Hi, we need a programmable robot kit for children from eight up, sold in toy shops across Europe. The child builds it, keys a route into the robot itself (forward, back, quarter turns) and watches it drive, with no phone or computer. It needs some character: a head with lit eyes, and two arms with tools that change by hand. One arm picks up small steel things of up to 5 g. The other holds a felt pen, 9 to 9.5 mm thick and up to 15 g, and I'd like the robot to draw while it drives. It should also notice something standing in its way.

With the arms lowered it can be up to 150 mm tall and 150 mm wide, and it should stay under 400 g with batteries. I want at least 0.2 m/s on a hard floor with fresh batteries. It runs at 6 V from batteries that any shop sells, draws about 2.2 W while driving, and should go two hours on a set. It mustn't tip over, however the child leaves the arms. Children lean on wheels, so 30 N straight in on a hub must not shove the drive into the body. It's for dry rooms only, IP20, and has to pass EN 71 and EN 62115.

We're planning 100,000 a year at about 9 euros each, made and packed. We're a plastics moulder with a small press shop. There's no paint line, and labour stretches to a few minutes of soldering and packing per kit. So the child has to put it together by hand, with a screwdriver at most and no glue, and be able to get it apart again.

# The design

**What the robot has to push, hold and survive**

At the 400 g limit the robot weighs 3.9 N. On a hard floor, rolling takes little force; turning on the spot takes more, because whatever carries the tail gets dragged sideways. The arms have to hold a pose under 5 g and 15 g. The hard load is a child's 30 N on a hub, about eight times the robot's weight. Nine euros rules out anything driven that need not be.

**Two drives, and arms set by hand**

Two wheels on one axis, each with its own motor, give forward, back and quarter turns without steering. Motors in the arms would need gears, leads and drivers at every joint. The brief asks only that the arms carry tools, so a hand sets them and friction holds them. The cost target decides this.

The drives are bought toy gearmotors, 1:120, 80 rpm, rated at 0.04 N m and stalling at 0.17 N m. With 67 mm tyres they give π × 67 × 80 / 60 = 280 mm/s unloaded. A 40 mm wheel would give 168 mm/s and miss the target.

The third support could be a castor, but that needs room to swing and kicks sideways on reversing. I use a fixed acetal wheel, 46 mm behind the axle, that skids in turns. With 40% of the weight on it and a friction of 0.3, it resists with 1.6 × 0.3 × 46 = 22 N mm. Across the 101.6 mm track that is 22 / 101.6 × 33.5 = 7 N mm at each wheel, against 40 rated.

**Cells at the tail, so that it can't nod**

Four AAA cells give 6 V. AA cells would last longer, but four of them stack about 60 mm high and would take the board's place on the back. The AAA box has 43.6 mm of room for its stack and stands across the tail.

That place also settles tipping. The cells, 46 g at 65 mm behind the axle, and the motors, 34 g at 37 mm, give about 4,250 g mm. Against them stand both arms straight ahead: the magnet arm, about 29 g loaded at 78 mm, and the pen arm, about 22 g at 40 mm, make 3,100 g mm.

**A body split down the middle**

A tub with a lid would need side slides for axle holes and shoulder pegs. Left and right halves let the mould form these as it opens. Each half takes its own drive before the two meet. Four ribbed pins locate the halves and three hooks lock them; a screwdriver in the hooks' channels frees them. The cells lie across the robot in a box whose flanges are 63 mm wide, and the body round it is 76 mm wide.

**Thirty newtons on a hub**

The gearboxes hook into the side walls, and their inner faces are free. A push on a wheel would load the hooks alone. A moulded brace therefore fills the 34.8 mm between the gearboxes, less 0.1 mm, and carries the push to the opposite wall. Its tube has about 115 mm² of section at its thin ends, so 30 N is 0.3 MPa. The hub bottoms on the shaft's end. Should the shaft slide in its gears, the hub lands on the gearbox after 0.8 mm.

**Joints that hold a pose**

Plain plastic hinges pinched tight creep and go slack. Here every joint set by hand turns on an O-ring of 1.5 mm cord in a 1.15 mm gap. The worst moment is at the magnet arm's shoulder, about 23 N mm with the arm level. At the ring's rubbing radius of 5.8 mm that is 4 N of friction, spread round the ring.

Wrist and elbow pins carry two rings. One rubs in the tongue; the other grips the far cheek and snaps behind a bead. A pencil pushes the pin out to change a tool. The shoulders sit on hollow pegs of the body, under snapped caps.

**Magnet, pincer and a pen that follows the floor**

A 25 mm ferrite disc picks up steel. It has a step and sits behind a 23.5 mm opening in a welded cap, so it can't come loose and be swallowed unless the weld fails, which EN 71-1's tests must rule out.

The pincer is one leaf spring, 1.2 mm thick, with four ribs that seat the pen. For drawing, a pen gripped by the arm would either miss the floor or lift the tyres. So there is a third tool, a 10 mm guide in which the pen slides and stands on its own nib. On the pincer's arm an upright pen would stand 29 mm ahead of the axle at most, and the body reaches 30 mm there. The guide therefore takes the magnet's place on the longer arm.

**Seeing, thinking and wiring**

A bumper notices things only by hitting them, so two 40 kHz transducers look ahead from the belly, one sending and one listening. The board lies open on the sloping back, with five keys and a power switch within reach. Distance and angle are timed; encoders are left out for cost.

The leads to the board end in plugs. Those of cells, eyes and transducers fit only their own sockets. The eyes' leads leave through a notch in the head, and a cable tie inside takes any pull. A 1.1 A resettable fuse sits at the battery box, so nothing unfused reaches the open board. Ledges in the box keep a reversed cell off the plus plates.

**How it is made**

At 100,000 a year every plastic piece is injection moulded. With no paint line, colour comes from the resin: white and dark ABS, and clear orange PC for visor and battery box. Skins have 0.75 degrees of draft, and ribs and bores 0.6. Crush ribs take up the play at pressed joints, so the moulds have few tight fits to hold. The tyres are moulded natural rubber, stretched on. Cell contacts are stamped and springs coiled from spring steel, and both are nickel plated. All soldering, the weld of the magnet's cap, and the fitting of cell contacts and cable tie are done before packing; the child puts the rest together.

**Order of building, and getting back in**

1. Drives and transducers go into both halves.
2. Brace, neck, board, battery box and tail wheel go into the right half; ribs hold board and box upright.
3. The left half snaps on, and the wheels are pressed on against the brace.
4. The head, closed round visor and lamps, snaps on to the neck, and the leads are plugged in.
5. The arms are pinned together and capped on to the shoulders.
6. The cells go in, and one captive screw shuts the cover.

To get back in, the child takes out the cells, unplugs the leads, frees the three hooks and pulls the halves apart.

**Check against the brief**

- Height and width, 150 mm: met, at 128.5 and 128.8 mm with the arms lowered.
- Mass, 400 g: met on an estimate of 310 g.
- Speed, 0.2 m/s: not shown yet, and to be tested on a level floor. At the full rated torque, which level driving doesn't need, 80 × (1 − 0.04 / 0.17) = 61 rpm gives 0.21 m/s, and the voltage lost in cells and motor driver could use up that margin. That loss has to be worked out first; a lower gear ratio would win it back.
- 6 V and 2.2 W: met. Two motors at 0.16 A and 0.04 A for the rest make 0.36 A, or 2.16 W.
- Two hours: to be tested. It takes 0.72 Ah, about all that an AAA cell gives at this rate. The cell maker's discharge curve has to settle it; a shortfall means AA cells and a new place for the board.
- No tipping: met at rest in every pose, 4,250 against 3,100 g mm; a sudden stop with both arms out is to be tested, and gentler braking programmed if it nods.
- 5 g and 15 g: the magnet's pull and the friction of the rings are to be tested. So is the pincer, where I estimate nearly 40 MPa as a 9.5 mm pen goes in, close to what ABS stands. If a closer sum agrees, it needs thinner jaws or acetal.
- Drawing while driving: met in layout, but only with the guide in the magnet's place, so the robot can't draw and pick up steel at once. The buyer has yet to say whether that will do. Line quality is to be tested. The pen can lean about 3 degrees in its guide.
- Keying in a route: the five keys are there, the controller's program isn't yet.
- Noticing obstacles: range to be tested.
- 30 N on a hub: met in brace and hub, at 0.3 and about 3 MPa against some 40 for ABS. The bought gearbox is to be tested, and so are the seam's hooks, which take the push if the child holds the body by the half next to that wheel.
- IP20, EN 71 and EN 62115: to be tested. Captive screw, captive magnet and blunted neck post are there for them.
- Building by hand: met in layout, with no glue and one screw. Whether a child of eight can manage the presses and snaps, both ways, is to be tested.
- A few minutes' labour: to be timed, with 19 solder joints off the board.
- 9 euros: not costed, which has to be done before release. Bought gearmotors, undriven arms, timed moves and building by the child serve it.

Weak spots still open: timed turns drift as the cells run down and with the floor, and the tail wheel's skid adds to that. Quarter turns have to be measured, and encoders added if they stray. The two motor plugs are alike, so a child can swap left and right; one needs a plug of its own.

design.py (build123d, millimetres) builds the pieces and their assembly, and ends with product, the parts list, where each made piece names the folder of its shop programs. Its other words: bodies: what moves as one, the first standing still; joins: how the copies of a body hold; joints: a tree, each at 0 in the pose drawn; holds_by: the pair that keeps a setting, or hand, or load; stops: copies that meet at the end of a range; rolls: how it runs on the floor; cables: drawn only; order: each copy with the way it comes from, and how far; show: about six seconds of the product at work; along: threaded on before the wire is fixed; beside: lies by the product; yearly: how many are made in a year; spec: the ratings, loads, sizes and flows of such a product; turn: leaves its place by turning; drives: what moves each axis; tools: tool points with their payload. Part 1 of 3:

FILE: design.py
"""Mio, a programmable two-wheeled toy robot. It looks along -y; +x is its left side; the wheel axle lies over the origin."""
import math
from functools import cache

from build123d import *


DRAFT = math.tan(math.radians(0.75))  # skins
RIB_DRAFT = math.tan(math.radians(0.6))  # ribs, posts and bores
PLAY = 0.15  # between mouldings that slide or lie together
FIT = 0.1  # round a pressed pin, between its crush ribs
CRUSH, CRUSH_R = 0.15, 0.5  # how far a crush rib stands into its mate, and its radius
RING_CORD, RING_STRETCH, RING_ROOM, RING_GROOVE = 1.5, 0.25, 1.15, 2  # O-rings, squeezed by a fifth, hold the joints that are set by hand

# Wheels: z runs outward from the tyre's inner edge
WHEEL_R = 33.5
WHEEL_X = 43.8
TYRE_W, TYRE_T, TYRE_STRETCH = 14, 2.4, 0.7
RIM_R, RIM_WALL, RIM_LIP = WHEEL_R - TYRE_T + TYRE_STRETCH, 1.3, 1
RIM_TABS, RIM_TAB_ANGLE = 4, 24
WHEEL_BLOCKS, WHEEL_FINS, WHEEL_WEBS, WHEEL_TURN = 15, 32, 10, 14
HUB_D, HUB_FROM = 9.2, -6.4
WHEEL_FACE = [(31.3, 15, 0), (30.3, 16.4, 2), (25, 17, 4), (21.6, 12.8, 0), (20.8, 14.2, 1.4), (17.6, 14.2, 1.4), (16.6, 13.5, 0), (14.5, 15.8, 6), (9.9, 17, 0), (9.7, 20, 0.5), (8.8, 20.05, 0), (8.6, 20.4, 0), (0, 20.6, 0)]
WHEEL_BACK = [(0, 19, 0), (8.2, 18.7, 0), (8.4, 15.7, 0), (13.7, 14.3, 5), (15.9, 11.9, 0), (19, 12.3, 6), (22.4, 11.2, 1), (25.7, 15.3, 2.5), (29.3, 14.9, 0.5), (30.2, 13, 0)]
WHEEL_BLOCK = [(31.2, 14.4, 0), (31.55, 14.4, 0), (30.8, 16.9, 2.4), (25.2, 17.5, 2), (24.2, 16.8, 0), (24.6, 15.6, 0), (29.6, 15.4, 0)]
WHEEL_FIN = [(9, 16.2, 0), (14, 15, 0), (16.2, 12.9, 0), (17.9, 12.9, 0), (16.6, 17.3, 7), (9, 19.8, 0)]

# Gearmotor, the long flat toy size: a runs from the axle toward the motor, b across it
MOTOR_RISE = 14  # degrees above level
GEARBOX_W, GEARBOX_T, GEARBOX_NOSE, GEARBOX_TAIL = 22.5, 18.8, 11.3, 26.3
MOTOR_END, MOTOR_LUG = 53, 14.3
SHAFT_D, SHAFT_FLAT, SHAFT_OUT = 5.4, 3.7, 9  # the toy gearmotor's standard double-flat shaft
SHAFT_GRIP = 0.1  # of the wheel, across the flats
MOTOR_HOLE_A, MOTOR_HOLE_B, MOTOR_HOLE_D = 20.5, 8.75, 3
MOTOR_TAG_A, MOTOR_TAG_Z = 48, 8.2

# Body: profiles are corners (y, z, radius), seen from the left
WALL, RIB = 1.8, 1.4
BODY_X = 38
BODY_FLOOR = 7.3
FLOOR_RISE = (0, 1, 3.6)  # at the seam, half way out and at the side
BODY_EDGE = 2.4
DECK_TOP, DECK_SLOPE = (30.3, 76.2), 26
TAIL_A = 64.2
BACK_X = 27.1  # half the opening for board and battery box
FENDER = [(0, 69.5, 22), (-13.5, 57, 45), (-26.8, 33, 55)]
FLANK = [(0, 69.5, 22), (-12.7, 56.6, 45), (-26.6, 28.5, 35)]
FLANK_X = 32
CHEST_X = 23.2
CHEST = [(-22.6, 36, 0), (10, 36, 0), (10, 72.6, 0), (-5.4, 72.6, 1), (-17.2, 54, 60)]
CHEST_SIDE = [(-22.1, 36, 0), (9.6, 36, 0), (9.6, 72.2, 0), (0, 72.2, 1), (-15.8, 54.5, 40)]
TOWER_X, BAND_X, TOWER_TOP = 14.3, 6.5, 86.8
TOWER = [(-5.4, 62, 0), (22.6, 62, 0), (21.6, TOWER_TOP, 5), (-4, TOWER_TOP, 8.5)]
BELLY_X, BELLY_Y, BELLY_SWEEP = 26, -39.7, 1.9
BELLY = [(BELLY_Y, 8.6, 1.5), (-12, 8.6, 0), (-12, 32.2, 0), (-31, 32.2, 9), (BELLY_Y, 30.4, 2.2)]
STEP = [(-30.3, 11.8, 8), (-10, 11.8, 0), (-10, 40, 0), (-24, 40, 9), (-30.3, 37.6, 3)]
STEP_PANEL_X = 21
BELLY_RIBS = (13.6, 17, 20.4, 23.8)
PANEL_SIDE = [(-23.5, 37, 0), (-10, 37, 0), (2, 76.2, 0), (-5, 76.2, 0), (-18.4, 54, 70)]
PANEL_FRONT = [(9, 36, 0), (15.3, 75.4, 2)]
SHIELD_SIDE = [(-24.1, 38, 0), (-10, 38, 0), (2, 79, 0), (-5.5, 79, 0), (-19.7, 53.5, 70)]
SHIELD_ROOM = [(-12.6, 61.5), (2, 61.5), (2, 74.6), (-5.4, 74.6)]
SHIELD_FRONT = [(4.7, 40.6, 3.6), (9.2, 59, 90), (11.9, 77.4, 2.6)]
BADGE_AT, BADGE_TILT, BADGE_D, DOME_D = (0, -12.5, 66.4), 29, 14, 9.6
SIDE_WINDOW = [(-19.4, 18.4, 1), (-9, 18.4, 1), (-9, 24.8, 1), (-15.8, 24.8, 1)]
POSTS = [(-20.5, 32), (-3, 53), (24, 62), (27, 21)]
PIN_D, PIN_L, GUSSET_R, GUSSET_T = 3.5, 6, 5.5, 1.1
SNAPS = [(-8, 9.5, 0, 12), (24, 9.5, 0, 12), (20.3, 75.6, 92.3, 6)]  # hooks across the seam, on the floor and behind the neck: y, z and slope of the wall's inner face, width
SNAP_CATCH, SNAP_L, SNAP_T, SNAP_BARB, SNAP_CLEAR = 8, 10.8, 1.5, 0.7, 0.25
SENSOR_X, SENSOR_Y, SENSOR_Z, SENSOR_D, SENSOR_L = 10.9, -38.2, 19, 16, 12
SENSOR_PINS, SENSOR_PIN_L = 10, 4
SENSOR_GUIDE = 4.4  # behind the transducer's face
HOOK_A, HOOK_T, HOOK_BARB = (-3, 5), 1.5, 1.1
BRACE_A, BRACE_B, BRACE_WALL, BRACE_LEG_Z = (-7.8, 21), 9.6, 1.7, 23.6
AXLE_HOLE = 11
TAIL_Y, TAIL_R, TAIL_W, STUB_D = 46, 11, 5, 3
FORK_X, FORK_Y, FORK_TOP = 5, 7, 24.6

# Neck and head: the head's origin is its centre, on the neck's axis
NECK_Y, NECK_R, NECK_SWING, HEAD_TURN = 8.5, 5, 30, 8
NECK_LUG, NECK_STOP_Y, NECK_RING, NECK_RING_Z = 1.5, 6.6, 9, 79.3
COLUMN_D, COLUMN_L, COLUMN_FLAT, NECK_BACK = 8.4, 29.2, 3.5, 3
HEAD_Z, HEAD_A, HEAD_B, HEAD_UP, HEAD_DOWN, HEAD_WALL = 109.5, 39.8, 20.5, 17, 19.8, 1.6
HEAD_SEAT, CREST = HEAD_Z - 19.2, 2
FINGER_TOP, FINGER_W, FINGER_T, COLUMN_GROOVE = -4.6, 4, 1.3, 6.8  # two fingers in the head snap into a groove of the column
WINDOW = [(5.2, -3.7, 11), (14.2, -9.5, 9), (31.5, -6.1, 16), (38.6, 0.6, 6), (29.5, 8.9, 24), (13, 12.2, 90)]
VISOR_BACK, LIP_BACK = -3, -2
VISOR_FLANGE = [(VISOR_BACK, -3), (VISOR_BACK, 9), (-7, 20), (-25, 20), (-25, -25)]  # behind the shells
EYE_X, EYE_Z, EYE_D, EYE_FRONT, EYE_BACK = 19.6, -1.6, 8.4, -17.8, -8.3
LED_D, LED_LEGS, LED_LEG_L = 5, 2.5, 4
HEAD_POSTS, HEAD_PIN_D, SLEEVE_TOP = [(-26, 4), (26, 4), (-11, 10.5), (11, 10.5)], 3, -11
TIE_AT, TIE_BUNDLE, TIE_W, TIE_T, TIE_HEAD = (0, 15, -1.2), 2, 2.5, 1, (5, 4.7, 3.6)  # on the eyes' leads
CHIN_RIBS = (-10.3, -14, -16.9)
CHEEK_RIB, CHEEK_SCOOP = ((19.5, -13.5), (30.5, -9.6), 1.6), ((18.6, -13.5), (31.6, -8.9), 3.8)  # ends and width
JAW_BAND = [(10.8, -17.6, 0), (26.2, -14.3, 0.5), (26.2, -15.8, 0), (10.8, -19, 0)]  # on either side of the chin
BROW = [(0, -9.2, 60), (17, -8.2, 30), (32.5, -3.6, 3), (32.5, 7, 3), (17, 11, 30), (0, 12, 60)]  # the band under the crest, from above

# Arms: each link's origin is its near hinge, and it points along -y
ARM_X = 31.7
SHOULDER_Y, SHOULDER_Z, SHOULDER_BOSS = 3.2, 78, 14
PEG_ROOT_L, PEG_TIP_D, PEG_BORE, PEG_FOOT = 8.5, 8.6, 5, 21.7
CAP_BARB, CAP_STEM = 0.5, 8.4  # the shoulder cap: its barbs, and its stem down to the legs
SHOULDER = dict(d=16, w=16, face=10.4, ring=NECK_RING, band=6)  # ring: the bore of its O-ring
ELBOW = dict(d=13.6, w=16.6, face=9, ring=6, gap=10, land=4.7)
WRIST = dict(d=10.6, w=15, face=7, ring=4, gap=9.4, land=3.7)
CHEEK_RING, CHEEK_BEAD = 1.35, 0.2  # how deep a pin's second ring lies in the far cheek, and the bead that it snaps behind
FACE_T = 1.2  # the round faces are the heads of pins; a barrel that hinges is parted, here into a fork and a tongue
UPPER_L, MIDDLE_L, SHORT_L, FOREARM_L = 29, 23, 20, 51
UPPER_SECTION, LINK_SECTION = (14, 10.8), (13.6, 8.8)
UPPER_DIP, MIDDLE_DIP, FOREARM_DIP, SHORT_DIP, PINCER_DIP = 18, 39.5, 75, 37.5, -14
ELBOW_SWING, WRIST_SWING = 86.3, 79.4  # each way from straight, until the links meet
LEFT_SHOULDER_DIPS, RIGHT_SHOULDER_DIPS = (-74, 39), (-71.4, 40.4)  # from the head to the body
BELLOWS_PITCH = 1.5
DISC_R, DISC_AHEAD, DISC_TILT = 19.4, 3.5, 78
MAGNET_D, MAGNET_FACE, MAGNET_T, MAGNET_STEP, CAP_T = 25, 23, 4, 1, 3.2  # the magnet is captive behind its step
TOOL_SECTION, TOOL_ROOT_L, TOOL_NECK = (7.7, 8.8), 5.6, 3.2
JAW_T, JAW_GAP, JAW_THROAT, JAW_END = 1.2, 1.2, 31.2, 34
JAW_PLAN = [(5.1, -7.9, 1.6), (5.9, -14, 30), (5.3, -22.4, 12), (JAW_GAP / 2, 0.6 - JAW_THROAT, 2), (JAW_GAP / 2, -0.5 - JAW_THROAT, 2), (3.6, -37, 0)]  # inner face, flared by 30 degrees at the mouth
JAW_SIDE = [(9.4, 6.4, 2), (10.2, 14, 9), (14.2, 24, 9), (9.6, 30.6, 6), (7, JAW_END, 2.5), (-5.8, JAW_END, 2.5), (-9, 30.4, 6), (-12.4, 23.6, 9), (-7, 13, 9), (-4.8, 6.4, 2)]  # up, along
JAW_RIB = [(6.8, -11.5, 0), (8, -22.8, 14), (3.7, -31.2, 0.4), (0.2, -31.8, 0), (0.2, -11.5, 0)]  # it fades out where the jaw has to spring
JAW_MIDDLE = 1  # of band, rib and teeth, above the hinge
TEETH, TOOTH_T, TOOTH_LAP, TOOTH_RAMP = ((1, 0), (-1, 2.6), (-1, -2.6)), 1.4, 0.6, 40  # side and height: they pass each other, so that a thin card already spreads the jaws
JAW_SEAT_Y, JAW_SEAT_D, JAW_SEAT_RIBS, JAW_SEAT_R = 20.5, 8, 5, 0.55  # four round-nosed ribs grip a felt pen of 9 to 9.5 mm
PEN_BORE, PEN_GUIDE_L, PEN_WALL, PEN_HOLDER_AT = 10, 22, 1.4, (-52, 62)  # the third tool lies by the robot; for felt pens of 9 to 9.5 mm
CLIP_PATH = [(18, 8.4), (42, 8.4), (32.6, 0), (1.5, 0), (-1.5, 3.4), (5, 6.4), (33, 6.4), (30.5, 2), (14, 2)]
CLIP_BENDS = (1.6, 5, 6, 1.2, 12, 1.6, 2)
CLIP_WIRE, CLIP_AT, CLIP_TURN, CLIP_TILT = 0.8, (37.8, -104.6, 0.5), 73.5, 11

# Battery box for four AAA cells (IEC R03): z runs from its floor to the cover
CELL_D, CELL_L, CELL_PITCH = 10.3, 44.3, 10.9
BOX_A, BOX_B = 56.3, -17.8
BOX_X, BOX_Y, BOX_H, BOX_WALL = 25.2, 2 * CELL_PITCH, 12.5, 1.5
FLANGE_Z, FLANGE_T, FLANGE_X, FLANGE_Y = 4.2, 1.35, 31.5, 14
EAR_X, EAR_W, TONGUE_Y, TONGUE_W, TONGUE_SLOT = 30.6, 8.4, 11, 8, BOX_WALL + 0.25
SCREW_D, SCREW_L, SCREW_THREAD, SCREW_WAIST, SCREW_BOSS = 2.5, 10, 3, 1.8, 5.9  # the cover's captive screw
NUT_FLATS, NUT_T, EAR_T, NUT_ROOF = 5, 2, 4.6, 1.5  # ISO 4032 M2.5
WASHER_D, WASHER_HOLE, WASHER_T, WASHER_Z = 5, 2.1, 0.5, 3.4
CONTACT_T, CONTACT_H = 0.5, 9.5
GUARD_W, GUARD_H, GUARD_PROUD = 5.2, 2.2, 0.6  # ledges that only a cell's plus cap reaches past
MARK_L, MARK_W, MARK_X = 5, 1, 14  # the signs for plus and minus
SPRING_D, SPRING_WIRE, SPRING_FREE = 4.4, 0.4, 9  # the end coil bears within the 4.3 mm minus contact of an IEC R03 cell
SPRING_L = 2 * (BOX_X - CONTACT_T) - CELL_L
CELL_Z = BOX_WALL + CELL_D / 2
LEAD_HOLE = (10, -CELL_PITCH - 1.6)
WIRE_D = 0.9
FUSE_BODY, FUSE_LEGS, FUSE_WIRE = (9, 7.4, 3), 5, 0.5
FUSE_AT = (BOX_X - CONTACT_T - FUSE_WIRE / 2, CELL_PITCH + 1.8, -FUSE_BODY[2] / 2 - 0.2)  # the bend of its first leg, behind the floor

# Board: x across, y up the slope from its middle
BOARD_W, BOARD_L, BOARD_T, BOARD_NECK = 63, 36.4, 1.6, 9.6
BOARD_S, BOARD_N = 11.8, -3.9  # its middle and its underside, from the deck's top corner
KEY_PITCH = (10.6, 8)
KEYS = {"forward": (0, 1), "back": (0, -1), "left": (-1, 0), "right": (1, 0), "run": (0, 0)}
KEYS_AT, KEY_W, KEY_H, KEY_LEGS, KEY_TRAVEL = (0, -5), 6, 5, (8, 4.5), 0.25
POWER_AT, POWER_PINS, POWER_LEGS, POWER_TRAVEL = (-15, 14.5), (-2, 0, 2), (-4.1, 4.1), 2
JST = {"PH": dict(pitch=2, ends=1.9, w=4.5, h=6, top=8, pin=0.5, drill=0.8, amps=2), "XH": dict(pitch=2.5, ends=2.4, w=5.75, h=7, top=9.8, pin=0.64, drill=1, amps=3)}
SOCKETS = {  # series and poles, x, y, turn; the plugs of cells, eyes and sonar fit no other socket
    "left motor": (("PH", 2), -23, -3.5, 90), "right motor": (("PH", 2), -23, -12.5, 90),
    "eyes": (("PH", 3), 0, 14.5, 0), "cells": (("XH", 2), 14.5, -14, 0), "sonar": (("PH", 4), 23, -8, 90),
}

# Frames
SIDE = Plane.YZ
MOTOR_FRAME = Plane((0, 0, WHEEL_R), (0, math.cos(math.radians(MOTOR_RISE)), math.sin(math.radians(MOTOR_RISE))), (1, 0, 0))
DECK_FRAME = Plane((0, *DECK_TOP), (0, math.cos(math.radians(DECK_SLOPE)), -math.sin(math.radians(DECK_SLOPE))), (1, 0, 0))
BADGE_FRAME = Plane(BADGE_AT, (1, 0, 0), (0, -math.cos(math.radians(BADGE_TILT)), math.sin(math.radians(BADGE_TILT))))
JAW_VIEW = Plane((0, 0, 0), (0, 0, 1), (1, 0, 0))
INSIDE_X = BODY_X - WALL
HOOK_X, HOOK_B = INSIDE_X - GEARBOX_T - 0.25, GEARBOX_W / 2 + PLAY
LOW = (Align.CENTER, Align.CENTER, Align.MIN)


def outline(corners, inset=0.0):
    """A closed wire of lines and arcs through corners (u, v, radius), moved inward by inset."""
    points = [Vector(c[0], c[1]) for c in corners]
    around = lambda row: zip(row[-1:] + row[:-1], row, row[1:] + row[:1])
    hand = math.copysign(1, sum(b.cross(c).Z for _, b, c in around(points)))
    inward = lambda a, b: Vector(0, 0, hand).cross((b - a).normalized())
    points = [b + (inward(a, b) + inward(b, c)) * (inset / (1 + inward(a, b).dot(inward(b, c)))) for a, b, c in around(points)]
    bends = []
    for (a, b, c), corner in zip(around(points), corners):
        into, out = (b - a).normalized(), (c - b).normalized()
        if len(corner) < 3 or not corner[2]:
            bends.append([b])
            continue
        half = math.radians(into.get_angle(out)) / 2
        radius = max(corner[2] - inset * math.copysign(1, hand * into.cross(out).Z), 0.3)
        run = min(radius * math.tan(half), 0.48 * (b - a).length, 0.48 * (c - b).length)
        bends.append([b - into * run, b + (out - into).normalized() * (run * math.tan(half / 2)), b + out * run])
    edges = []
    for _, bend, following in around(bends):
        edges += [Edge.make_three_point_arc(*bend)] if len(bend) == 3 else []
        edges.append(Edge.make_line(bend[-1], following[0]))
    return Wire(edges)


def lofted(plane, rows, smooth=False):
    """A solid through rows (height over the plane, corners, inset)."""
    return Solid.make_loft([plane.offset(h) * outline(corners, inset) for h, corners, inset in rows], ruled=not smooth)


def drafted(plane, corners, start, end, draft=RIB_DRAFT):
    """Corners at their size at height start, shrinking by the draft toward end; a negative draft lets them grow."""
    return lofted(plane, [(start, corners, 0), (end, corners, draft * abs(end - start))])


def both_ways(corners, height, inset=0.0, draft=RIB_DRAFT):
    """A plan that stands so high over and under the parting plane, and shrinks by the draft; a negative draft lets it grow."""
    return lofted(Plane.XY, [(z, corners, inset + abs(z) * draft) for z in (-height, 0, height)])


def prism(plane, corners, start, end, inset=0.0):
    return Solid.extrude(Face(plane.offset(start) * outline(corners, inset)), plane.z_dir * (end - start))


def turned(corners, angle=360, start=0):
    """Corners (radius, z, corner radius) revolved about z."""
    return Solid.revolve(Face(Plane.XZ * outline(corners)), angle, Axis.Z).rotate(Axis.Z, start)


def square(u0, u1, v0, v1, radius=0):
    return [(u0, v0, radius), (u1, v0, radius), (u1, v1, radius), (u0, v1, radius)]


def both_sides(corners):
    return [*corners, *((-c[0], *c[1:]) for c in corners[::-1] if c[0])]


def mirrored(corners):
    return [[(way * c[0], *c[1:]) for c in corners] for way in (1, -1)]


def along_x(shape):
    return shape.rotate(Axis.Y, 90)


def crush_rib(at, high, low, lead_in=None):
    """A rib along z, whose centre lies CRUSH_R - CRUSH behind its mate's face. It tapers from high to low, or keeps its height as far as a lead-in."""
    length = abs(low - high)
    land = [(CRUSH_R - 0.02, length - lead_in)] if lead_in else []
    return Plane((*at, high), z_dir=(0, 0, low - high)) * turned([(0, 0), (CRUSH_R, 0), *land, (CRUSH_R - 0.35, length), (0, length)])


def crush_ribs(radius, high, low, inward=False, lead_in=None):
    """Three of them, on a pin or, inward, in a bore; radius is the mate's."""
    centre = radius + (CRUSH_R - CRUSH) * (1 if inward else -1)
    return [crush_rib((0, -centre), high, low, lead_in).rotate(Axis.Z, 120 * k) for k in range(3)]


def ring_seat(ring):
    """The radius that a friction ring of this bore is stretched onto."""
    return (ring + RING_STRETCH) / 2


def ring_eye(ring):
    """The radius that it rubs in."""
    return ring_seat(ring) + RING_ROOM


# ---------------------------------------------------------------- body

def hull_corners(front, rise):
    along, deck = MOTOR_FRAME.x_dir, DECK_FRAME.x_dir
    top = DECK_FRAME.origin + deck * ((TAIL_A - (DECK_FRAME.origin - MOTOR_FRAME.origin).dot(along)) / deck.dot(along))
    floor = BODY_FLOOR + rise
    heel = (TAIL_A - (floor - WHEEL_R) * along.Z) / along.Y
    return [(-28.8, floor, 9), (heel, floor, 5), (top.Y, top.Z, 3), (*DECK_TOP, 1.2), (DECK_TOP[0] - 1.6, 70.8, 1), *front]


def rounded_off(corners, x, radius, inset):
    """The last slice of a side wall, whose edge is rounded up to the face at x."""
    turns = [math.radians(a) for a in (0, 28, 56, 84)]
    return lofted(SIDE, [(x - radius + radius * math.sin(a) / math.sin(turns[-1]), corners, inset + radius * (1 - math.cos(a) + 0.03 * a)) for a in turns], smooth=True)


def belly_corners(sweep, rise):
    return [(y + sweep * (y == BELLY_Y), z + rise * (z < SENSOR_Z), r) for y, z, r in BELLY]


def chest_relief(side, front, edge):
    """A raised panel of the chest: its profile, cut to its outline from the front, with rounded edges."""
    with BuildPart() as relief:
        add(prism(SIDE, side, -20, 20))
        add(prism(Plane.XZ, both_sides(front), -5, 30), mode=Mode.INTERSECT)
        face = [f for f in relief.faces() if f.normal_at().Y < -0.7]
        fillet([e for f in face for e in f.edges() if e.length > 0.01 and sum(e in g.edges() for g in face) == 1 and e.center().Z > 38], edge)
        split(bisect_by=Plane.YZ)
    return relief.part


def badge(radius):
    """The round boss on the chest, round which the seam swings."""
    return BADGE_FRAME * turned([(0, -2), (radius, -1.8), (radius, 0.1), (radius - 0.4, 0.45), (DOME_D / 2, 0.5), (DOME_D / 2 - 1.7, 2.3, 6), (0, 2.4)])


@cache
def body_skin():
    """The outside of the left half, as one solid."""
    full = BODY_X - BODY_EDGE
    with BuildPart() as skin:
        add(lofted(SIDE, [(full * k / 2, hull_corners(FENDER, rise), DRAFT * full * k / 2) for k, rise in enumerate(FLOOR_RISE)], smooth=True))
        add(rounded_off(hull_corners(FENDER, FLOOR_RISE[-1]), BODY_X, BODY_EDGE, DRAFT * full))
        scoop = lambda ahead: [(-40, 31), (-25.4 - ahead, 31), (-9 - ahead, 64), (-40, 64)]
        add(lofted(SIDE, [(-1, scoop(0), 0), (FLANK_X - 0.8, scoop(-0.5), 0), (FLANK_X + 1.6, scoop(3.5), 0)]), mode=Mode.SUBTRACT)  # flank, sunk behind the fender
        add(lofted(SIDE, [(0, CHEST, 0), (CHEST_X - 1, CHEST_SIDE, 0), (CHEST_X, CHEST_SIDE, 1)]))
        add(drafted(SIDE, TOWER, 0, TOWER_X - 1, DRAFT))
        add(rounded_off(TOWER, TOWER_X, 1, DRAFT * (TOWER_X - 1)))
        add(lofted(SIDE, [(0, TOWER, -0.4), (BAND_X - 0.3, TOWER, -0.3), (BAND_X + 0.3, TOWER, 0.4)]))  # band over the top
        add(drafted(SIDE, STEP, 0, FLANK_X - 2, DRAFT))
        add(rounded_off(STEP, FLANK_X, 2, DRAFT * (FLANK_X - 2)))
        add(lofted(SIDE, [(0, STEP, -0.45), (STEP_PANEL_X + 2, STEP, -0.15)]) & prism(Plane.XZ, both_sides([(STEP_PANEL_X, 25), (STEP_PANEL_X, 41, 10)]), 5, 40))
        corner = BELLY_X - 3.6
        add(lofted(SIDE, [(0, BELLY, 0), (corner, belly_corners(BELLY_SWEEP, 0.6), 0.3)]))
        add(lofted(SIDE, [(corner, belly_corners(BELLY_SWEEP, 0.6), 0.3), (corner + 2.2, belly_corners(BELLY_SWEEP + 0.4, 2), 0.7), (BELLY_X, belly_corners(BELLY_SWEEP + 0.8, 5), 2)], smooth=True))
        for z in BELLY_RIBS:
            reach = 29.6 - 0.025 * (BELLY_RIBS[-1] - z) ** 2
            rib = lambda y: square(y, -25, z - 0.85, z + 0.85, 0.8)
            add(lofted(SIDE, [(BELLY_X - 3, rib(-37.7), 0), (BELLY_X, rib(-37.4), 0.05), (reach, rib(-34.6), 0.15)]))
        add(chest_relief(PANEL_SIDE, PANEL_FRONT, 1.6))
        add(chest_relief(SHIELD_SIDE, SHIELD_FRONT, 1.1))
        boss, face = SHOULDER_BOSS / 2, ARM_X - SHOULDER["w"] / 2 - PLAY
        end, step = ARM_X + SHOULDER["w"] / 2 - FACE_T, face + PEG_ROOT_L
        root, seat, tip, hole = ring_eye(SHOULDER["ring"]) - FIT, ring_seat(SHOULDER["ring"]), PEG_TIP_D / 2, PEG_BORE / 2
        peg = [(root + 0.08, face), (root, step - 0.3), (root - 0.3, step), (seat, step), (seat, step + RING_GROOVE), (tip + 0.03, step + RING_GROOVE + 0.6), (tip, end - 0.4), (tip - 0.3, end)]
        shoulder = [(0, 10), (boss + 0.1, 10), (boss, face - 1.5, 4), (boss - 0.45, face), *peg, (hole + 0.4, end), (hole + 0.16, end - 0.3), (hole, PEG_FOOT), (0, PEG_FOOT)]
        with Locations((0, SHOULDER_Y, SHOULDER_Z)):
            add(along_x(turned(shoulder)))
    return skin.part


def body_rib(plane, u0, u1, v0, v1, x):
    """A rib with its tip at x, growing to the side wall."""
    return drafted(plane, square(u0, u1, v0, v1), x, BODY_X, -RIB_DRAFT)


def slot_mouth(plane, u0, u1, v0, v1, x, depth=1.6):
    """The lead-in of a slot that begins at x."""
    return lofted(plane, [(x - 0.1, square(u0, u1, v0, v1), -0.7), (x + depth, square(u0, u1, v0, v1), 0.1)])


def snap_frames():
    """For each hook: a plane whose x lies along the wall and whose y points into the body, and half the hook's width."""
    return [(Plane((0, y, z), Vector(0, 1, 0).rotate(Axis.X, slope), (1, 0, 0)), width / 2) for y, z, slope, width in SNAPS]


def snap_channels(left):
    """Grooves from the side, along which the tool reaches the hooks' barbs and the edges that these catch"""
    start = SNAP_CATCH if left else -SNAP_CATCH - 0.05
    return [lofted(frame, [(x, square(-half - 0.3, half + 0.3, -4, SNAP_CLEAR), -x * RIB_DRAFT) for x in (start, BODY_X)]) for frame, half in snap_frames()]


def seam_hooks():
    """Each goes on from the roof of its channel, across the seam"""
    arm = lambda half, low: square(-half, half, low, SNAP_CLEAR + SNAP_T)
    hooks = [lofted(frame, [(0, arm(half, -SNAP_BARB), 0), (-SNAP_CATCH - 0.5, arm(half, -SNAP_BARB), 0.1), (-SNAP_L, arm(half, SNAP_CLEAR + 0.2), 0.2)]) for frame, half in snap_frames()]
    return [hook - channel for hook, channel in zip(hooks, snap_channels(False))]


@cache
def body_room():
    """The room inside the left half, with all that both halves share standing in it"""
    stop_x = (NECK_LUG + NECK_STOP_Y * math.sin(math.radians(NECK_SWING))) / math.cos(math.radians(NECK_SWING))
    board_end, flange, beside, hood = BOARD_S + BOARD_L / 2, BOX_A + FLANGE_Z, FLANGE_Y + PLAY + RIB / 2, FORK_Y + 0.2
    with BuildPart() as room:
        add(lofted(SIDE, [(x, hull_corners(FLANK, rise), WALL + DRAFT * x) for x, rise in zip((-1, INSIDE_X / 2, INSIDE_X), FLOOR_RISE)], smooth=True))
        add(lofted(SIDE, [(-1, CHEST, WALL - 0.3), (CHEST_X - WALL, CHEST_SIDE, WALL)]))
        add(lofted(SIDE, [(-1, SHIELD_ROOM, 0), (9.5, SHIELD_ROOM, 0.2)]))
        add(lofted(SIDE, [(-1, TOWER, WALL - 0.2), (TOWER_X - WALL, TOWER, WALL)]))
        add(lofted(SIDE, [(-1, STEP, WALL), (FLANK_X - WALL, STEP, WALL + 0.4)]))
        add(lofted(SIDE, [(-1, BELLY, WALL - 0.2), (BELLY_X - 3.6, belly_corners(BELLY_SWEEP, 0.6), WALL + 0.1), (BELLY_X - WALL, belly_corners(BELLY_SWEEP + 0.6, 3.2), WALL + 0.8)]))
        with Locations((0, SHOULDER_Y, SHOULDER_Z)):
            add(along_x(turned([(0, 5), (SHOULDER_BOSS / 2 - WALL, 5), (SHOULDER_BOSS / 2 - WALL - 0.3, PEG_FOOT), (0, PEG_FOOT)])))
        ribs = [
            body_rib(SIDE, SENSOR_Y + SENSOR_GUIDE, SENSOR_Y + SENSOR_GUIDE + RIB, 5, 33, 0.4),  # guide for the transducer
            body_rib(SIDE, NECK_Y + NECK_STOP_Y - RIB, NECK_Y + NECK_STOP_Y, 80.4, 90, stop_x),  # stop for the neck
            body_rib(SIDE, NECK_Y - 1.5, NECK_Y + 1.5, NECK_RING_Z - 0.9, NECK_RING_Z + 0.7, ring_eye(NECK_RING)),  # presses on its friction ring
            body_rib(DECK_FRAME, 1, board_end + RIB, BOARD_N - 0.25 - RIB, BOARD_N - 0.25, BACK_X),  # under the board
            body_rib(DECK_FRAME, board_end + PLAY, board_end + 4, BOARD_N - 1, 0, BACK_X),
            *(body_rib(DECK_FRAME, s, s + RIB, BOARD_N - 0.7, 0, BOARD_W / 2 + PLAY) for s in (7, 22)),
            body_rib(MOTOR_FRAME, flange - 0.1 - RIB, flange - 0.1, BOX_B - FLANGE_Y - 1.7, BOX_B + FLANGE_Y + 1.7, BACK_X),  # behind the battery box's flange
            *(body_rib(MOTOR_FRAME, flange - 0.8, TAIL_A, BOX_B + way * b - RIB / 2, BOX_B + way * b + RIB / 2, x) for b, x in ((beside, BACK_X), (FLANGE_Y / 2, FLANGE_X + PLAY)) for way in (1, -1)),
            body_rib(SIDE, TAIL_Y - hood - RIB, TAIL_Y + hood + RIB, 5, FORK_TOP + 0.1 + RIB, FORK_X - 1.9) - drafted(SIDE, square(TAIL_Y - hood, TAIL_Y + hood, 0, FORK_TOP + 0.1), FORK_X - 2, BODY_X + 1),  # hood for the tail fork
            body_rib(SIDE, TAIL_Y - RIB / 2, TAIL_Y + RIB / 2, FORK_TOP - 6, FORK_TOP + 0.5, FORK_X + PLAY),
        ]
        for way in (1, -1):
            hook = lambda inner, outer: square(*HOOK_A, way * inner, way * outer)
            ribs.append(lofted(MOTOR_FRAME, [(BODY_X, hook(HOOK_B, HOOK_B + HOOK_T + 0.3), -0.25), (HOOK_X - 3, hook(HOOK_B + 0.1, HOOK_B + HOOK_T), 0)]))
            ribs.append(lofted(MOTOR_FRAME, [(HOOK_X, hook(GEARBOX_W / 2 - HOOK_BARB, HOOK_B + 0.8), 0.02), (HOOK_X - 0.6, hook(GEARBOX_W / 2 - HOOK_BARB, HOOK_B + 0.8), 0.04), (HOOK_X - 2.9, hook(HOOK_B + 0.2, HOOK_B + 0.8), 0.08)]))
            ribs.append(body_rib(MOTOR_FRAME, 15, GEARBOX_TAIL, way * HOOK_B, way * (HOOK_B + RIB), INSIDE_X - 5.5))  # cradle
            peg = MOTOR_HOLE_D / 2 - FIT
            ribs.append(MOTOR_FRAME * Pos(MOTOR_HOLE_A, way * MOTOR_HOLE_B) * turned([(0, INSIDE_X - 5), (peg - 0.4, INSIDE_X - 5), (peg - 0.05, INSIDE_X - 4.4), (peg, BODY_X), (0, BODY_X)]))
        add(ribs, mode=Mode.SUBTRACT)
        add(slot_mouth(DECK_FRAME, board_end - BOARD_L + BOARD_NECK, board_end + PLAY, BOARD_N - 0.25, BOARD_N + BOARD_T + PLAY, BACK_X))
        add(slot_mouth(MOTOR_FRAME, flange - 0.1, flange + FLANGE_T + PLAY, BOX_B - FLANGE_Y - PLAY, BOX_B + FLANGE_Y + PLAY, BACK_X))
        add(slot_mouth(SIDE, TAIL_Y - hood, TAIL_Y + hood, TAIL_R - 0.5, FORK_TOP + 0.1, FORK_X - 1.9, 0.9))
    return room.part


@cache
def body_hollow(left):
    """The room in one half. The left has sockets; the right has pins, and crush ribs that keep board and battery box upright until the body is shut"""
    r = PIN_D / 2
    post = [(0, 0), (r + 1.2, 0), (r + 1.6, BODY_X), (0, BODY_X)] if left else [(0, 0), (r + 0.3, 0), (r + 0.3 + RIB_DRAFT * BODY_X, BODY_X), (0, BODY_X)]
    gusset = lambda reach, half: square(-half, half, -reach, reach)
    gussets = [lofted(Plane.XY, [(0.5, gusset(r + 0.1, GUSSET_T / 2 - 0.1), 0), (BODY_X, gusset(GUSSET_R, GUSSET_T / 2 + 0.3), 0)]).rotate(Axis.Z, turn) for turn in (45, -45)]
    with BuildPart() as hollow:
        add(body_room())
        roof = lambda half: square(-half - 0.3 - RIB, half + 0.3 + RIB, -1, SNAP_CLEAR + SNAP_T)
        add([drafted(frame, roof(half), SNAP_L + 0.6 if left else 0, BODY_X, -RIB_DRAFT) for frame, half in snap_frames()], mode=Mode.SUBTRACT)
        if not left:
            sunk, flange = CRUSH_R - CRUSH, BOX_A + FLANGE_Z
            add([DECK_FRAME * crush_rib((s, n), INSIDE_X, BACK_X + 1, 1) for s in (5, 26) for n in (BOARD_N - sunk, BOARD_N + BOARD_T + sunk)], mode=Mode.SUBTRACT)
            add([MOTOR_FRAME * crush_rib((a, BOX_B + way * (FLANGE_Y - 3)), INSIDE_X, BACK_X + 1, 1) for way in (1, -1) for a in (flange - sunk, flange + FLANGE_T + sunk)], mode=Mode.SUBTRACT)
        with Locations(*[(0, y, z) for y, z in POSTS]):
            add([along_x(solid) for solid in (turned(post), *gussets)], mode=Mode.SUBTRACT)
            if left:
                add(along_x(turned([(0, 0), (r + 0.3, 0), (r, 0.3), (r - 0.35, 33), (0, 33)])))
    return hollow.part


def seam_pin(d, length, lead_in=None):
    """From z = 0 down, with crush ribs for a socket of diameter d"""
    r = d / 2 - FIT
    return turned([(0, -length), (r - 0.4, -length), (r - length * RIB_DRAFT, 0.6 - length), (r, 0), (0, 0)]) + crush_ribs(d / 2, 0, 0.7 - length, lead_in=lead_in)


def seam_pins():
    return [Pos(0, y, z) * along_x(seam_pin(PIN_D, PIN_L)) for y, z in POSTS]


def seam_openings():
    """What is cut in from the seam: the back, the tail wheel's slot and the neck's bearing"""
    place = lambda frame, u, v: tuple(frame.from_local_coords((u, v, 0)))[1:]
    back = [(DECK_TOP[0] - 3.2, 72), place(DECK_FRAME, -3, 5), (90, 62), (90, 0), place(MOTOR_FRAME, BOX_A - 0.6, -46), place(MOTOR_FRAME, BOX_A - 0.6, 8), place(DECK_FRAME, 4, -8), (DECK_TOP[0] - 3.2, 66.5)]
    slot = square(TAIL_Y - TAIL_R - 0.7, TAIL_Y + TAIL_R + 0.7, 4, 11)
    return [drafted(SIDE, back, -1, BACK_X), drafted(SIDE, slot, -1, TAIL_W / 2 + 0.5), Pos(0, NECK_Y, 82) * turned(square(0, NECK_R, 0, 8))]


def side_openings(left):
    """What is cut in from the side: the axle hole, the window, a slot under each motor hook, and the snaps' channels."""
    slots = [lofted(MOTOR_FRAME, [(BODY_X + 1, square(HOOK_A[0] - 0.7, HOOK_A[1] + 0.7, way * (HOOK_B - 3.6), way * (HOOK_B + 0.3)), 0), (HOOK_X, square(HOOK_A[0] - 0.4, HOOK_A[1] + 0.4, way * (HOOK_B - 1.8), way * (HOOK_B + 0.05)), 0)]) for way in (1, -1)]
    return [MOTOR_FRAME * turned(square(0, AXLE_HOLE / 2, INSIDE_X - 0.5, BODY_X + 1)), prism(SIDE, SIDE_WINDOW, INSIDE_X - 0.5, BODY_X + 1), *slots, *snap_channels(left)]


def sensor_seat():
    """Through the belly and the guide behind it, whose crush ribs hold the can. It goes in from inside, on its leads."""
    r, end, crest = SENSOR_D / 2 + FIT, SENSOR_GUIDE + RIB + 0.3, SENSOR_GUIDE + RIB / 2
    ribs = [rib for low in (crest - 4, crest + 2) for rib in crush_ribs(SENSOR_D / 2, crest, low, inward=True)]
    seat = turned([(0, -3), (r + 0.4, -3), (r + 0.2, -0.3), (r, 0.1), (r, end), (0, end)]) - ribs
    return Plane((SENSOR_X, SENSOR_Y, SENSOR_Z), (1, 0, 0), (0, 1, 0)) * seat


def badge_notch():
    return BADGE_FRAME * turned(square(0, BADGE_D / 2 + PLAY, -6, 4))


def badge_ground():
    return BADGE_FRAME * turned(square(0, BADGE_D / 2 - 0.5, -6, -1.5))


def make_body_left():
    with BuildPart() as half:
        add(body_skin())
        add(body_hollow(True), mode=Mode.SUBTRACT)
        add([*seam_openings(), *side_openings(True), sensor_seat(), badge_notch()], mode=Mode.SUBTRACT)
    return half.part


def make_body_right():
    with BuildPart() as half:
        add(body_skin())
        add(body_hollow(False), mode=Mode.SUBTRACT)
        add([*seam_openings(), *side_openings(False), sensor_seat(), badge_ground()], mode=Mode.SUBTRACT)
        add([badge(BADGE_D / 2), *seam_pins(), *seam_hooks()])
        mirror(about=Plane.YZ, mode=Mode.REPLACE)
    return half.part


def make_brace():
    """It stands between the gearboxes, pinned into the right one, and takes a push on either wheel across to the other side wall. Its leg backs both transducers"""
    half, holes = INSIDE_X - GEARBOX_T - 0.05, [(MOTOR_HOLE_A, way * MOTOR_HOLE_B) for way in (1, -1)]
    tube, boss, leg = square(*BRACE_A, -BRACE_B, BRACE_B, 3), MOTOR_HOLE_D / 2 + 0.3, BRACE_LEG_Z - WHEEL_R
    with BuildPart() as brace:
        add(both_ways(tube, half))
        add(both_ways(square(SENSOR_Y + SENSOR_L + FIT, BRACE_A[0] / 2, leg - BRACE_WALL / 2, leg + BRACE_WALL / 2, 0.6), half).rotate(Axis.Z, -MOTOR_RISE))
        with Locations(*holes):
            add(turned([(0, -half), (boss, -half), (boss + half * RIB_DRAFT, 0), (boss, half), (0, half)]))
        add(both_ways(tube, half + 1, BRACE_WALL, -RIB_DRAFT), mode=Mode.SUBTRACT)
        add([Pos(*at, -half) * seam_pin(MOTOR_HOLE_D, PIN_L) for at in holes])
    return brace.part


# ---------------------------------------------------------------- wheels

def make_wheel():
    hub, seat, lip = HUB_D / 2, INSIDE_X + SHAFT_OUT - WHEEL_X, RIM_R + RIM_LIP
    rim = [(RIM_R - RIM_WALL, -RIM_LIP), (RIM_R - 0.05, -RIM_LIP), (RIM_R, 0), (RIM_R, TYRE_W), (lip, TYRE_W + 0.15), (lip, TYRE_W + RIM_LIP, 0.3)]
    with BuildPart() as wheel:
        with BuildSketch(Plane.XZ):
            add(Face(outline(rim + WHEEL_FACE + WHEEL_BACK)))
        revolve(axis=Axis.Z)
        with PolarLocations(0, RIM_TABS):  # tabs that keep the tyre on
            add(turned([(RIM_R - 0.5, -RIM_LIP), (lip - 0.1, -RIM_LIP), (lip, 0), (RIM_R - 0.5, 0)], RIM_TAB_ANGLE, -RIM_TAB_ANGLE / 2))
        with PolarLocations(0, WHEEL_BLOCKS):
            add(turned(WHEEL_BLOCK, 180 / WHEEL_BLOCKS, 2))
        with PolarLocations(0, WHEEL_FINS):
            add(prism(Plane.XZ, WHEEL_FIN, -1, 1) & drafted(Plane.XY, square(5, 25, -0.55, 0.55), 11, 21, DRAFT))
        add(turned([(0, HUB_FROM), (hub - 0.3, HUB_FROM), (hub, HUB_FROM + 0.3), (hub + 0.3, 19.5), (0, 19.5)]))
        web = [(hub - 1, 1.5), (RIM_R - 1, 0), (RIM_R - 1, 14.2), (29.6, 15.6), (25.4, 16), (22, 12.1), (19, 13), (16.2, 12.7), (14, 15), (9, 16.3), (9, 19.4), (hub - 1, 19.4)]
        with PolarLocations(0, WHEEL_WEBS, start_angle=2):
            add(prism(Plane.XZ, web, -1, 1) & drafted(Plane.XY, square(0, WHEEL_R, -0.5, 0.5), -1, 20, -RIB_DRAFT))
        with BuildSketch(Plane.XY.offset(seat)):  # the flats are tight on the shaft's over their whole length, and take the torque
            Circle(SHAFT_D / 2 + FIT)
            Rectangle(SHAFT_FLAT - SHAFT_GRIP, HUB_D, mode=Mode.INTERSECT)
        extrude(amount=HUB_FROM - seat, mode=Mode.SUBTRACT)
        add([crush_rib((0, way * (SHAFT_D / 2 + CRUSH_R - CRUSH)), seat, HUB_FROM + 0.4, 1.2) for way in (1, -1)])  # on its round sides, they keep the wheel on
        add(turned([(0, HUB_FROM), (SHAFT_D / 2 + 0.4, HUB_FROM), (1.75, HUB_FROM + 1.2), (1.45, 18.8), (0, 18.8)]), mode=Mode.SUBTRACT)  # lead-in and coring
    return wheel.part


def make_tyre():
    with BuildPart() as tyre:
        with BuildSketch(Plane.XZ):
            with Locations((WHEEL_R - TYRE_T / 2, TYRE_W / 2)):
                RectangleRounded(TYRE_T, TYRE_W, 0.4)
        revolve(axis=Axis.Z)
    return tyre.part


def make_tail_wheel():
    half = [(0, FORK_X - 0.1), (STUB_D / 2 - 0.35, FORK_X - 0.1), (STUB_D / 2 - 0.05, FORK_X - 0.4), (STUB_D / 2, TAIL_W / 2 + 0.2), (2.2, TAIL_W / 2 + 0.2), (2.3, 1, 0.5), (TAIL_R - 2.4, 1, 0.5), (TAIL_R - 2.2, TAIL_W / 2), (TAIL_R - 0.3, TAIL_W / 2, 1.2), (TAIL_R, 0)]
    with BuildPart() as wheel:
        with BuildSketch(Plane.XZ):
            add(Face(outline(half + [(c[0], -c[1], *c[2:]) for c in half[-2::-1]])))
        revolve(axis=Axis.Z)
    return wheel.part


def fork_block():
    return drafted(Plane.XY, square(-FORK_X, FORK_X, -FORK_Y, FORK_Y, 0.8), 0.1 - STUB_D / 2, FORK_TOP - TAIL_R)


def make_tail_fork():
    with BuildPart() as fork:
        add(fork_block())
        add(drafted(Plane.XY, square(-TAIL_W / 2 - 0.45, TAIL_W / 2 + 0.45, -TAIL_R, TAIL_R), -STUB_D, FORK_TOP - TAIL_R - WALL), mode=Mode.SUBTRACT)
        with BuildSketch(Plane.YZ):
            with Locations((0, -2.1)):
                SlotCenterToCenter(4, STUB_D + 0.25, rotation=90)
        extrude(amount=FORK_X + 1, both=True, mode=Mode.SUBTRACT)
    return fork.part


# ---------------------------------------------------------------- head

@cache
def egg(up, grow=0.0):
    """The upper or lower half of the head's ellipsoid, grown all round."""
    a, b = HEAD_A + grow, HEAD_B + grow
    with BuildPart() as half:
        with BuildSketch():
            Ellipse(a, b)
            Rectangle(2 * a - 0.4, b, align=(Align.CENTER, Align.MIN), mode=Mode.INTERSECT)
        revolve(axis=Axis.X if up else -Axis.X, revolution_arc=180)
        scale(by=(1, 1, ((HEAD_UP if up else HEAD_DOWN) + grow) / b), about=(0, 0, 0))
    return half.part


def from_front(corners, grow=0.0, back=LIP_BACK):
    return prism(Plane.XZ, corners, -back, 30, -grow)


def window(grow=0.0, back=VISOR_BACK + 0.4):
    return from_front(both_sides(WINDOW), grow, back)


def slot(a, b, width):
    along = (Vector(*b) - Vector(*a)).normalized() * (width / 2)
    across = Vector(-along.Y, along.X)
    return [(p.X, p.Y, width / 2) for p in (Vector(*a) - along - across, Vector(*b) + along - across, Vector(*b) + along + across, Vector(*a) - along + across)]


def cheek_rib(corners):
    with BuildPart() as rib:
        add(egg(False, 0.35) & from_front(corners))
        crown = max((face for face in rib.faces() if face.geom_type not in (GeomType.PLANE, GeomType.CYLINDER)), key=lambda face: face.area)
        fillet(crown.edges(), 0.2)
    return rib.part


def crest(inset):
    plan = square(-17.5, 17.5, -11.5, 13, 11)
    return lofted(Plane.XY, [(12, plan, inset), (16, plan, inset + 2), (20, plan, inset + 7.5)], smooth=True)

@cache
def head_skin(up):
    ear = [(0, 31), (10.4, 31), (8.3, 36.6, 1), (7.2, 37.1), (6.3, 38.8, 1), (5.2, 39.2), (2.8, 41, 5), (0, 41.1)]
    with BuildPart() as skin:
        add(egg(up))
        if not up:
            add([from_front(scoop) - egg(up, -0.3) for scoop in mirrored(slot(*CHEEK_SCOOP))], mode=Mode.SUBTRACT)
        add(egg(up, 0.55) & window(1.9, LIP_BACK))  # lip round the visor
        for way in (1, -1):
            add(Pos(0, 1.8) * turned(ear, 180, 90 if (way > 0) == up else -90).rotate(Axis.Y, 90 * way))
        if up:
            add(egg(up, 0.8) & drafted(Plane.XY, both_sides(BROW), 6, 20, 0.03))
            add(egg(up, CREST) & crest(0))
        else:
            add(egg(up, 0.4) & from_front(both_sides([(10.2, -24), (12.4, -7.4, 8.5)])))  # chin
            add([egg(up, 0.9) & from_front(slot((-7.3, z), (7.3, z), 1.3)) for z in CHIN_RIBS])
            add([cheek_rib(rib) for rib in mirrored(slot(*CHEEK_RIB))])
            add([egg(up, 0.55) & from_front(band) for band in mirrored(JAW_BAND)])
            add(turned([(0, HEAD_SEAT - HEAD_Z), (5.6, HEAD_SEAT - HEAD_Z), (5.9, -17), (0, -17)]))  # seat on the neck
            split(bisect_by=Plane.XY.offset(HEAD_SEAT - HEAD_Z))
    return skin.part


def fingers():
    """They rise from the sleeve, and their tips stand under the shoulder of the column's groove"""
    outer, y = COLUMN_D / 2 + FIT + FINGER_T, FINGER_W / 2
    foot = drafted(Plane.XY, square(-outer - 0.05, outer + 0.05, -y - 1.3, y + 1.3, 1), SLEEVE_TOP, -21, -RIB_DRAFT)
    return [foot, *(drafted(Plane.XY, finger, SLEEVE_TOP, FINGER_TOP) for finger in mirrored(square(COLUMN_GROOVE / 2 - 0.4, outer, -y, y)))]


def finger_room():
    """The room between the fingers, which narrows by a ramp to their barbs"""
    inner, barb, y = COLUMN_D / 2 + FIT, COLUMN_GROOVE / 2 + 0.05, FINGER_W / 2 + 0.1
    rows = [(HEAD_SEAT - HEAD_Z - 1, inner + 0.05), (FINGER_TOP - 2.2, inner - 0.1), (FINGER_TOP - 0.6, barb), (FINGER_TOP + 0.5, barb - 0.01)]
    return lofted(Plane.XY, [(z, square(-x, x, -y, y), (z - FINGER_TOP) * RIB_DRAFT) for z, x in rows])


@cache
def head_hollow(up):
    """The room in a shell, with its posts and the ribs behind the visor"""
    way = 1 if up else -1
    r = HEAD_PIN_D / 2
    post = [(0, 0), (r + 0.4, 0), (r + 0.65, 20), (0, 20)] if up else [(r + 0.3, 0), (r + 1.1, 0), (r + 1.35, -20), (0, -20), (0, -12.5), (r - 12.5 * RIB_DRAFT, -12.5), (r, -0.3)]
    with BuildPart() as hollow:
        add(egg(up, -HEAD_WALL))
        if up:
            add(egg(up, CREST - HEAD_WALL) & crest(HEAD_WALL))
        else:
            add(turned([(0, SLEEVE_TOP), (COLUMN_D / 2 + 1.4, SLEEVE_TOP), (COLUMN_D / 2 + 1.55, -21), (0, -21)]), mode=Mode.SUBTRACT)  # sleeve for the neck
            add(fingers(), mode=Mode.SUBTRACT)
        with Locations(*HEAD_POSTS):
            add([turned(post), drafted(Plane.XY, square(-0.5, 0.5, r - way * 0.6, HEAD_B), way * 0.4, way * 20, -RIB_DRAFT)], mode=Mode.SUBTRACT)  # each is webbed to the back
        add([drafted(Plane.XY, square(x * 33, x * 42, VISOR_BACK + PLAY, VISOR_BACK + 1.3), 0, way * 15, -RIB_DRAFT) for x in (1, -1)], mode=Mode.SUBTRACT)
    return hollow.part


def head_pins():
    return [Pos(*at) * seam_pin(HEAD_PIN_D, 5.5, 1.5) for at in HEAD_POSTS]


def column(start, end, grow=0.0):
    """The neck's column, from the head's seat: tapered, and keyed by a flat at its back"""
    with BuildPart() as stem:
        for z in (start, end):
            with BuildSketch(Plane.XY.offset(z)):
                Circle(COLUMN_D / 2 + grow - z * RIB_DRAFT)
                with Locations((0, COLUMN_FLAT + grow - z * RIB_DRAFT + 2)):
                    Rectangle(COLUMN_D, 4, mode=Mode.SUBTRACT)
        loft(ruled=True)
    return stem.part


def column_seat():
    end = SLEEVE_TOP + HEAD_Z - HEAD_SEAT + 0.2
    behind = CRUSH_R - CRUSH - end * RIB_DRAFT
    ribs = [rib for way in (1, -1) for rib in (crush_rib((0, -COLUMN_D / 2 - behind), end, 1, 4).rotate(Axis.Z, way * 30), crush_rib((way * 1.2, COLUMN_FLAT + behind), end, 1, 4))]
    return Pos(0, 0, HEAD_SEAT - HEAD_Z) * (column(-1, end, FIT) - ribs) + finger_room()


def lead_notch():
    return prism(Plane.XZ, square(-2, 2, -2.6, 1, 1), -HEAD_B - 2, -HEAD_B + 4)


def make_head_top():
    with BuildPart() as shell:
        add(head_skin(True))
        add(head_hollow(True), mode=Mode.SUBTRACT)
        add(window(), mode=Mode.SUBTRACT)
        add(head_pins())
    return shell.part


def make_head_bottom():
    with BuildPart() as shell:
        add(head_skin(False))
        add(head_hollow(False), mode=Mode.SUBTRACT)
        add([window(), column_seat(), lead_notch()], mode=Mode.SUBTRACT)
    return shell.part


def whole_egg(grow):
    return egg(True, grow) + egg(False, grow)


def make_visor():
    with BuildPart() as visor:
        add(whole_egg(-0.5) & lofted(Plane.XZ, [(-VISOR_BACK, both_sides(WINDOW), PLAY), (HEAD_B, both_sides(WINDOW), PLAY + 0.2)]))
        add(whole_egg(-HEAD_WALL - PLAY) & prism(SIDE, VISOR_FLANGE, -HEAD_A, HEAD_A))
        add(whole_egg(-3), mode=Mode.SUBTRACT)
        with Locations(*[Plane((x, 0, EYE_Z), z_dir=(0, 1, 0)) for x in (EYE_X, -EYE_X)]):
            add(turned([(0, EYE_FRONT), (EYE_D / 2 - 0.1, EYE_FRONT, 0.4), (EYE_D / 2, EYE_FRONT + 2.2), (EYE_D / 2 - 0.15, EYE_BACK), (0, EYE_BACK)]))
            r = LED_D / 2 + FIT
            add(turned([(0, EYE_FRONT - 1), (r + 0.1, EYE_FRONT - 1), (r, EYE_BACK - 2.8), (r, EYE_BACK - 0.3), (r + 0.1, EYE_BACK), (0, EYE_BACK)]), mode=Mode.SUBTRACT)
            add(crush_ribs(LED_D / 2, EYE_BACK - 0.3, EYE_BACK - 4, inward=True))
    return visor.part


def neck_core():
    """Coring of the neck, from below"""
    return turned([(0, -25), (3.6, -25), (3.1, -2.6), (2.2, -0.4), (1.8, 27), (0, 27)])


def make_neck():
    top, ceiling, r = TOWER_TOP + 0.5 - HEAD_SEAT, TOWER_TOP - WALL - 0.05 - HEAD_SEAT, NECK_R - FIT
    seat, foot = ring_seat(NECK_RING), NECK_RING_Z - HEAD_SEAT - RING_GROOVE / 2
    groove = [(0, foot - 1.2), (seat + 0.3, foot - 1.15), (seat + 0.7, foot - 0.7), (seat + 0.7, foot - 0.1), (seat, foot), (seat, foot + RING_GROOVE)]  # for the friction ring
    stem = [*groove, (6.6, ceiling - 4.4), (6.6, ceiling - 0.5), (6.1, ceiling - 0.03), (r, ceiling), (r, top), (7.6, top + 0.1), (7.6, top + 0.8), (5.2, 0), (0, 0)]
    with BuildPart() as neck:
        with BuildSketch(Plane.XZ):
            add(Face(outline(stem)))
        revolve(axis=Axis.Z)
        saucer = Pos(0, NECK_BACK) * turned([(0, top), (12.4, top), (12.4, top + 0.9, 0.3), (11.2, top + 1.4), (13.6, -1.2, 0.4), (13.6, 0), (0, 0)])
        add(saucer & lofted(SIDE, [(x, [(-12, top + 0.05), (20, top + 0.05), (20, -0.05), (-1, -0.05), (-1.6, -1.7), (-12, -1.7)], abs(x) * DRAFT) for x in (-15, 0, 15)]))  # on its collar, low under the chin
        add(lofted(SIDE, [(x, square(-10.2, 0, top + 0.2, -1.5), abs(x) * 0.03) for x in (-7.5, 0, 7.5)]))  # throat
        add(drafted(Plane.XZ, square(-NECK_LUG, NECK_LUG, ceiling - 4.4, ceiling - 1.1), -5, -10.3))  # lug for the stops
        add(column(0, COLUMN_L))
        add(turned([(0, COLUMN_L), (3.1, COLUMN_L), (1.7, COLUMN_L + 0.4), (0.9, COLUMN_L + 2.4, 1.2), (0, COLUMN_L + 2.45)]))  # its point is blunted for a child's hands
        add(turned([(3.3, COLUMN_L), (4.3, COLUMN_L - 1.2), (4.3, COLUMN_L + 0.1)]), mode=Mode.SUBTRACT)  # lead-in
        catch, root = FINGER_TOP + HEAD_Z - HEAD_SEAT + 0.1, COLUMN_GROOVE / 2
        add(turned([(root, catch), (root, catch - 1), (root + 1.2, catch - 3.6), (root + 1.2, catch + 0.02)]), mode=Mode.SUBTRACT)  # groove for the head's fingers
        add(neck_core(), mode=Mode.SUBTRACT)
    return neck.part


# ---------------------------------------------------------------- arms

def link_section(size):
    """Crowned from the parting line in the middle."""
    x, z = size[0] / 2, size[1] / 2
    return both_sides([(0, -z), (x, x * 0.035 - z, 2), (x, z - x * 0.035, 2), (0, z)])


def shank(size, start, end):
    return prism(Plane.XZ, link_section(size), start, end)


def bellows(size, first, count, pitch=BELLOWS_PITCH):
    half = 0.49 * abs(pitch)
    return [lofted(Plane.XZ, [(first + k * pitch + d, link_section(size), inset) for d, inset in ((-half, 0.1), (0, -0.65), (half, 0.1))], smooth=True) for k in range(count)]


def barrel(joint, width=None):
    r, x = joint["d"] / 2, (width or joint["w"]) / 2
    edge = 0.3 if width else joint["d"] / 13
    band = [(r - 0.05, joint["band"] / 2), (r - 0.3, joint["band"] / 2 + 0.15)] if "band" in joint else []
    half = [*band, (r - x * DRAFT - 0.3 * bool(band), x, edge), (0, x)]
    return along_x(turned([*((c[0], -c[1], *c[2:]) for c in half[::-1]), (r, 0), *half]))


def bore(joint):
    """A barrel's bore, with a recess for the head at +x. A shoulder's is stepped for its peg; a fork's has a bead in the far cheek"""
    x, recess, eye = joint["w"] / 2, joint["face"] / 2 + 0.4, ring_eye(joint["ring"])
    floor = x - FACE_T
    head = lambda r: [(r, floor - 0.3), (r + 0.3, floor), (recess - 0.1, floor), (recess, x + 0.1), (0, x + 0.1)]
    if joint is SHOULDER:
        step, tip = PEG_ROOT_L + RING_GROOVE - x, PEG_TIP_D / 2 + FIT
        return along_x(turned([(0, -x - 0.1), (eye + 0.5, -x - 0.1), (eye + 0.1, 0.4 - x), (eye, step - RING_GROOVE), (eye, step), (tip + 0.35, step), (tip + 0.04, step + 0.4), *head(tip)]))
    cheek = -joint["gap"] / 2
    far_face = [(0, -x - 0.1), (recess, -x - 0.1), (recess - 0.1, 0.3 - x), (eye + 0.02, 0.3 - x)]
    bead = [(eye, cheek - 0.65), (eye - CHEEK_BEAD, cheek - 0.4), (eye - CHEEK_BEAD, cheek - 0.25), (eye, cheek + 0.05)]
    return along_x(turned([*far_face, *bead, *head(eye + 0.06)]))


def fork_gap(joint):
    """The room for the next link's tongue; the shank ends in a land over and under it."""
    r, x = joint["d"] / 2 + PLAY, joint["gap"] / 2
    rise = math.sqrt(r ** 2 - joint["land"] ** 2)
    with BuildPart() as gap:
        with BuildSketch(SIDE):
            with BuildLine():
                Polyline((joint["land"], -rise), (joint["land"], -r), (-40, -r - 1), (-40, r + 1), (joint["land"], r), (joint["land"], rise))
                ThreePointArc((joint["land"], rise), (r, 0), (joint["land"], -rise))
            make_face()
        extrude(amount=x + 1, both=True)
        add(drafted(Plane.XZ, square(-x, x, -r - 2, r + 2), -r - 0.1, 41, -RIB_DRAFT), mode=Mode.INTERSECT)
    return gap.part


def tongue_cuts(joint):
    """The shoulders that clear the fork's cheeks, and the eye that the pin's first ring rubs in."""
    r, x, eye = joint["d"] / 2 + PLAY, joint["gap"] / 2 - PLAY, ring_eye(joint["ring"])
    half = [(eye + 0.03, x - 0.5), (eye + 0.3, x), (r, x), (r + 0.1, 12), (0, 12)]
    return along_x(turned([*((u, -v) for u, v in half[::-1]), (eye - 0.01, 0), *half]))


def link_core(size, joint, length):
    """Coring of a link from its far end"""
    x, z = 4.3, size[1] / 2 - 1.6
    return drafted(Plane.XZ, square(-x, x, -z, z, 1), length, ring_eye(joint["ring"]) + 2)
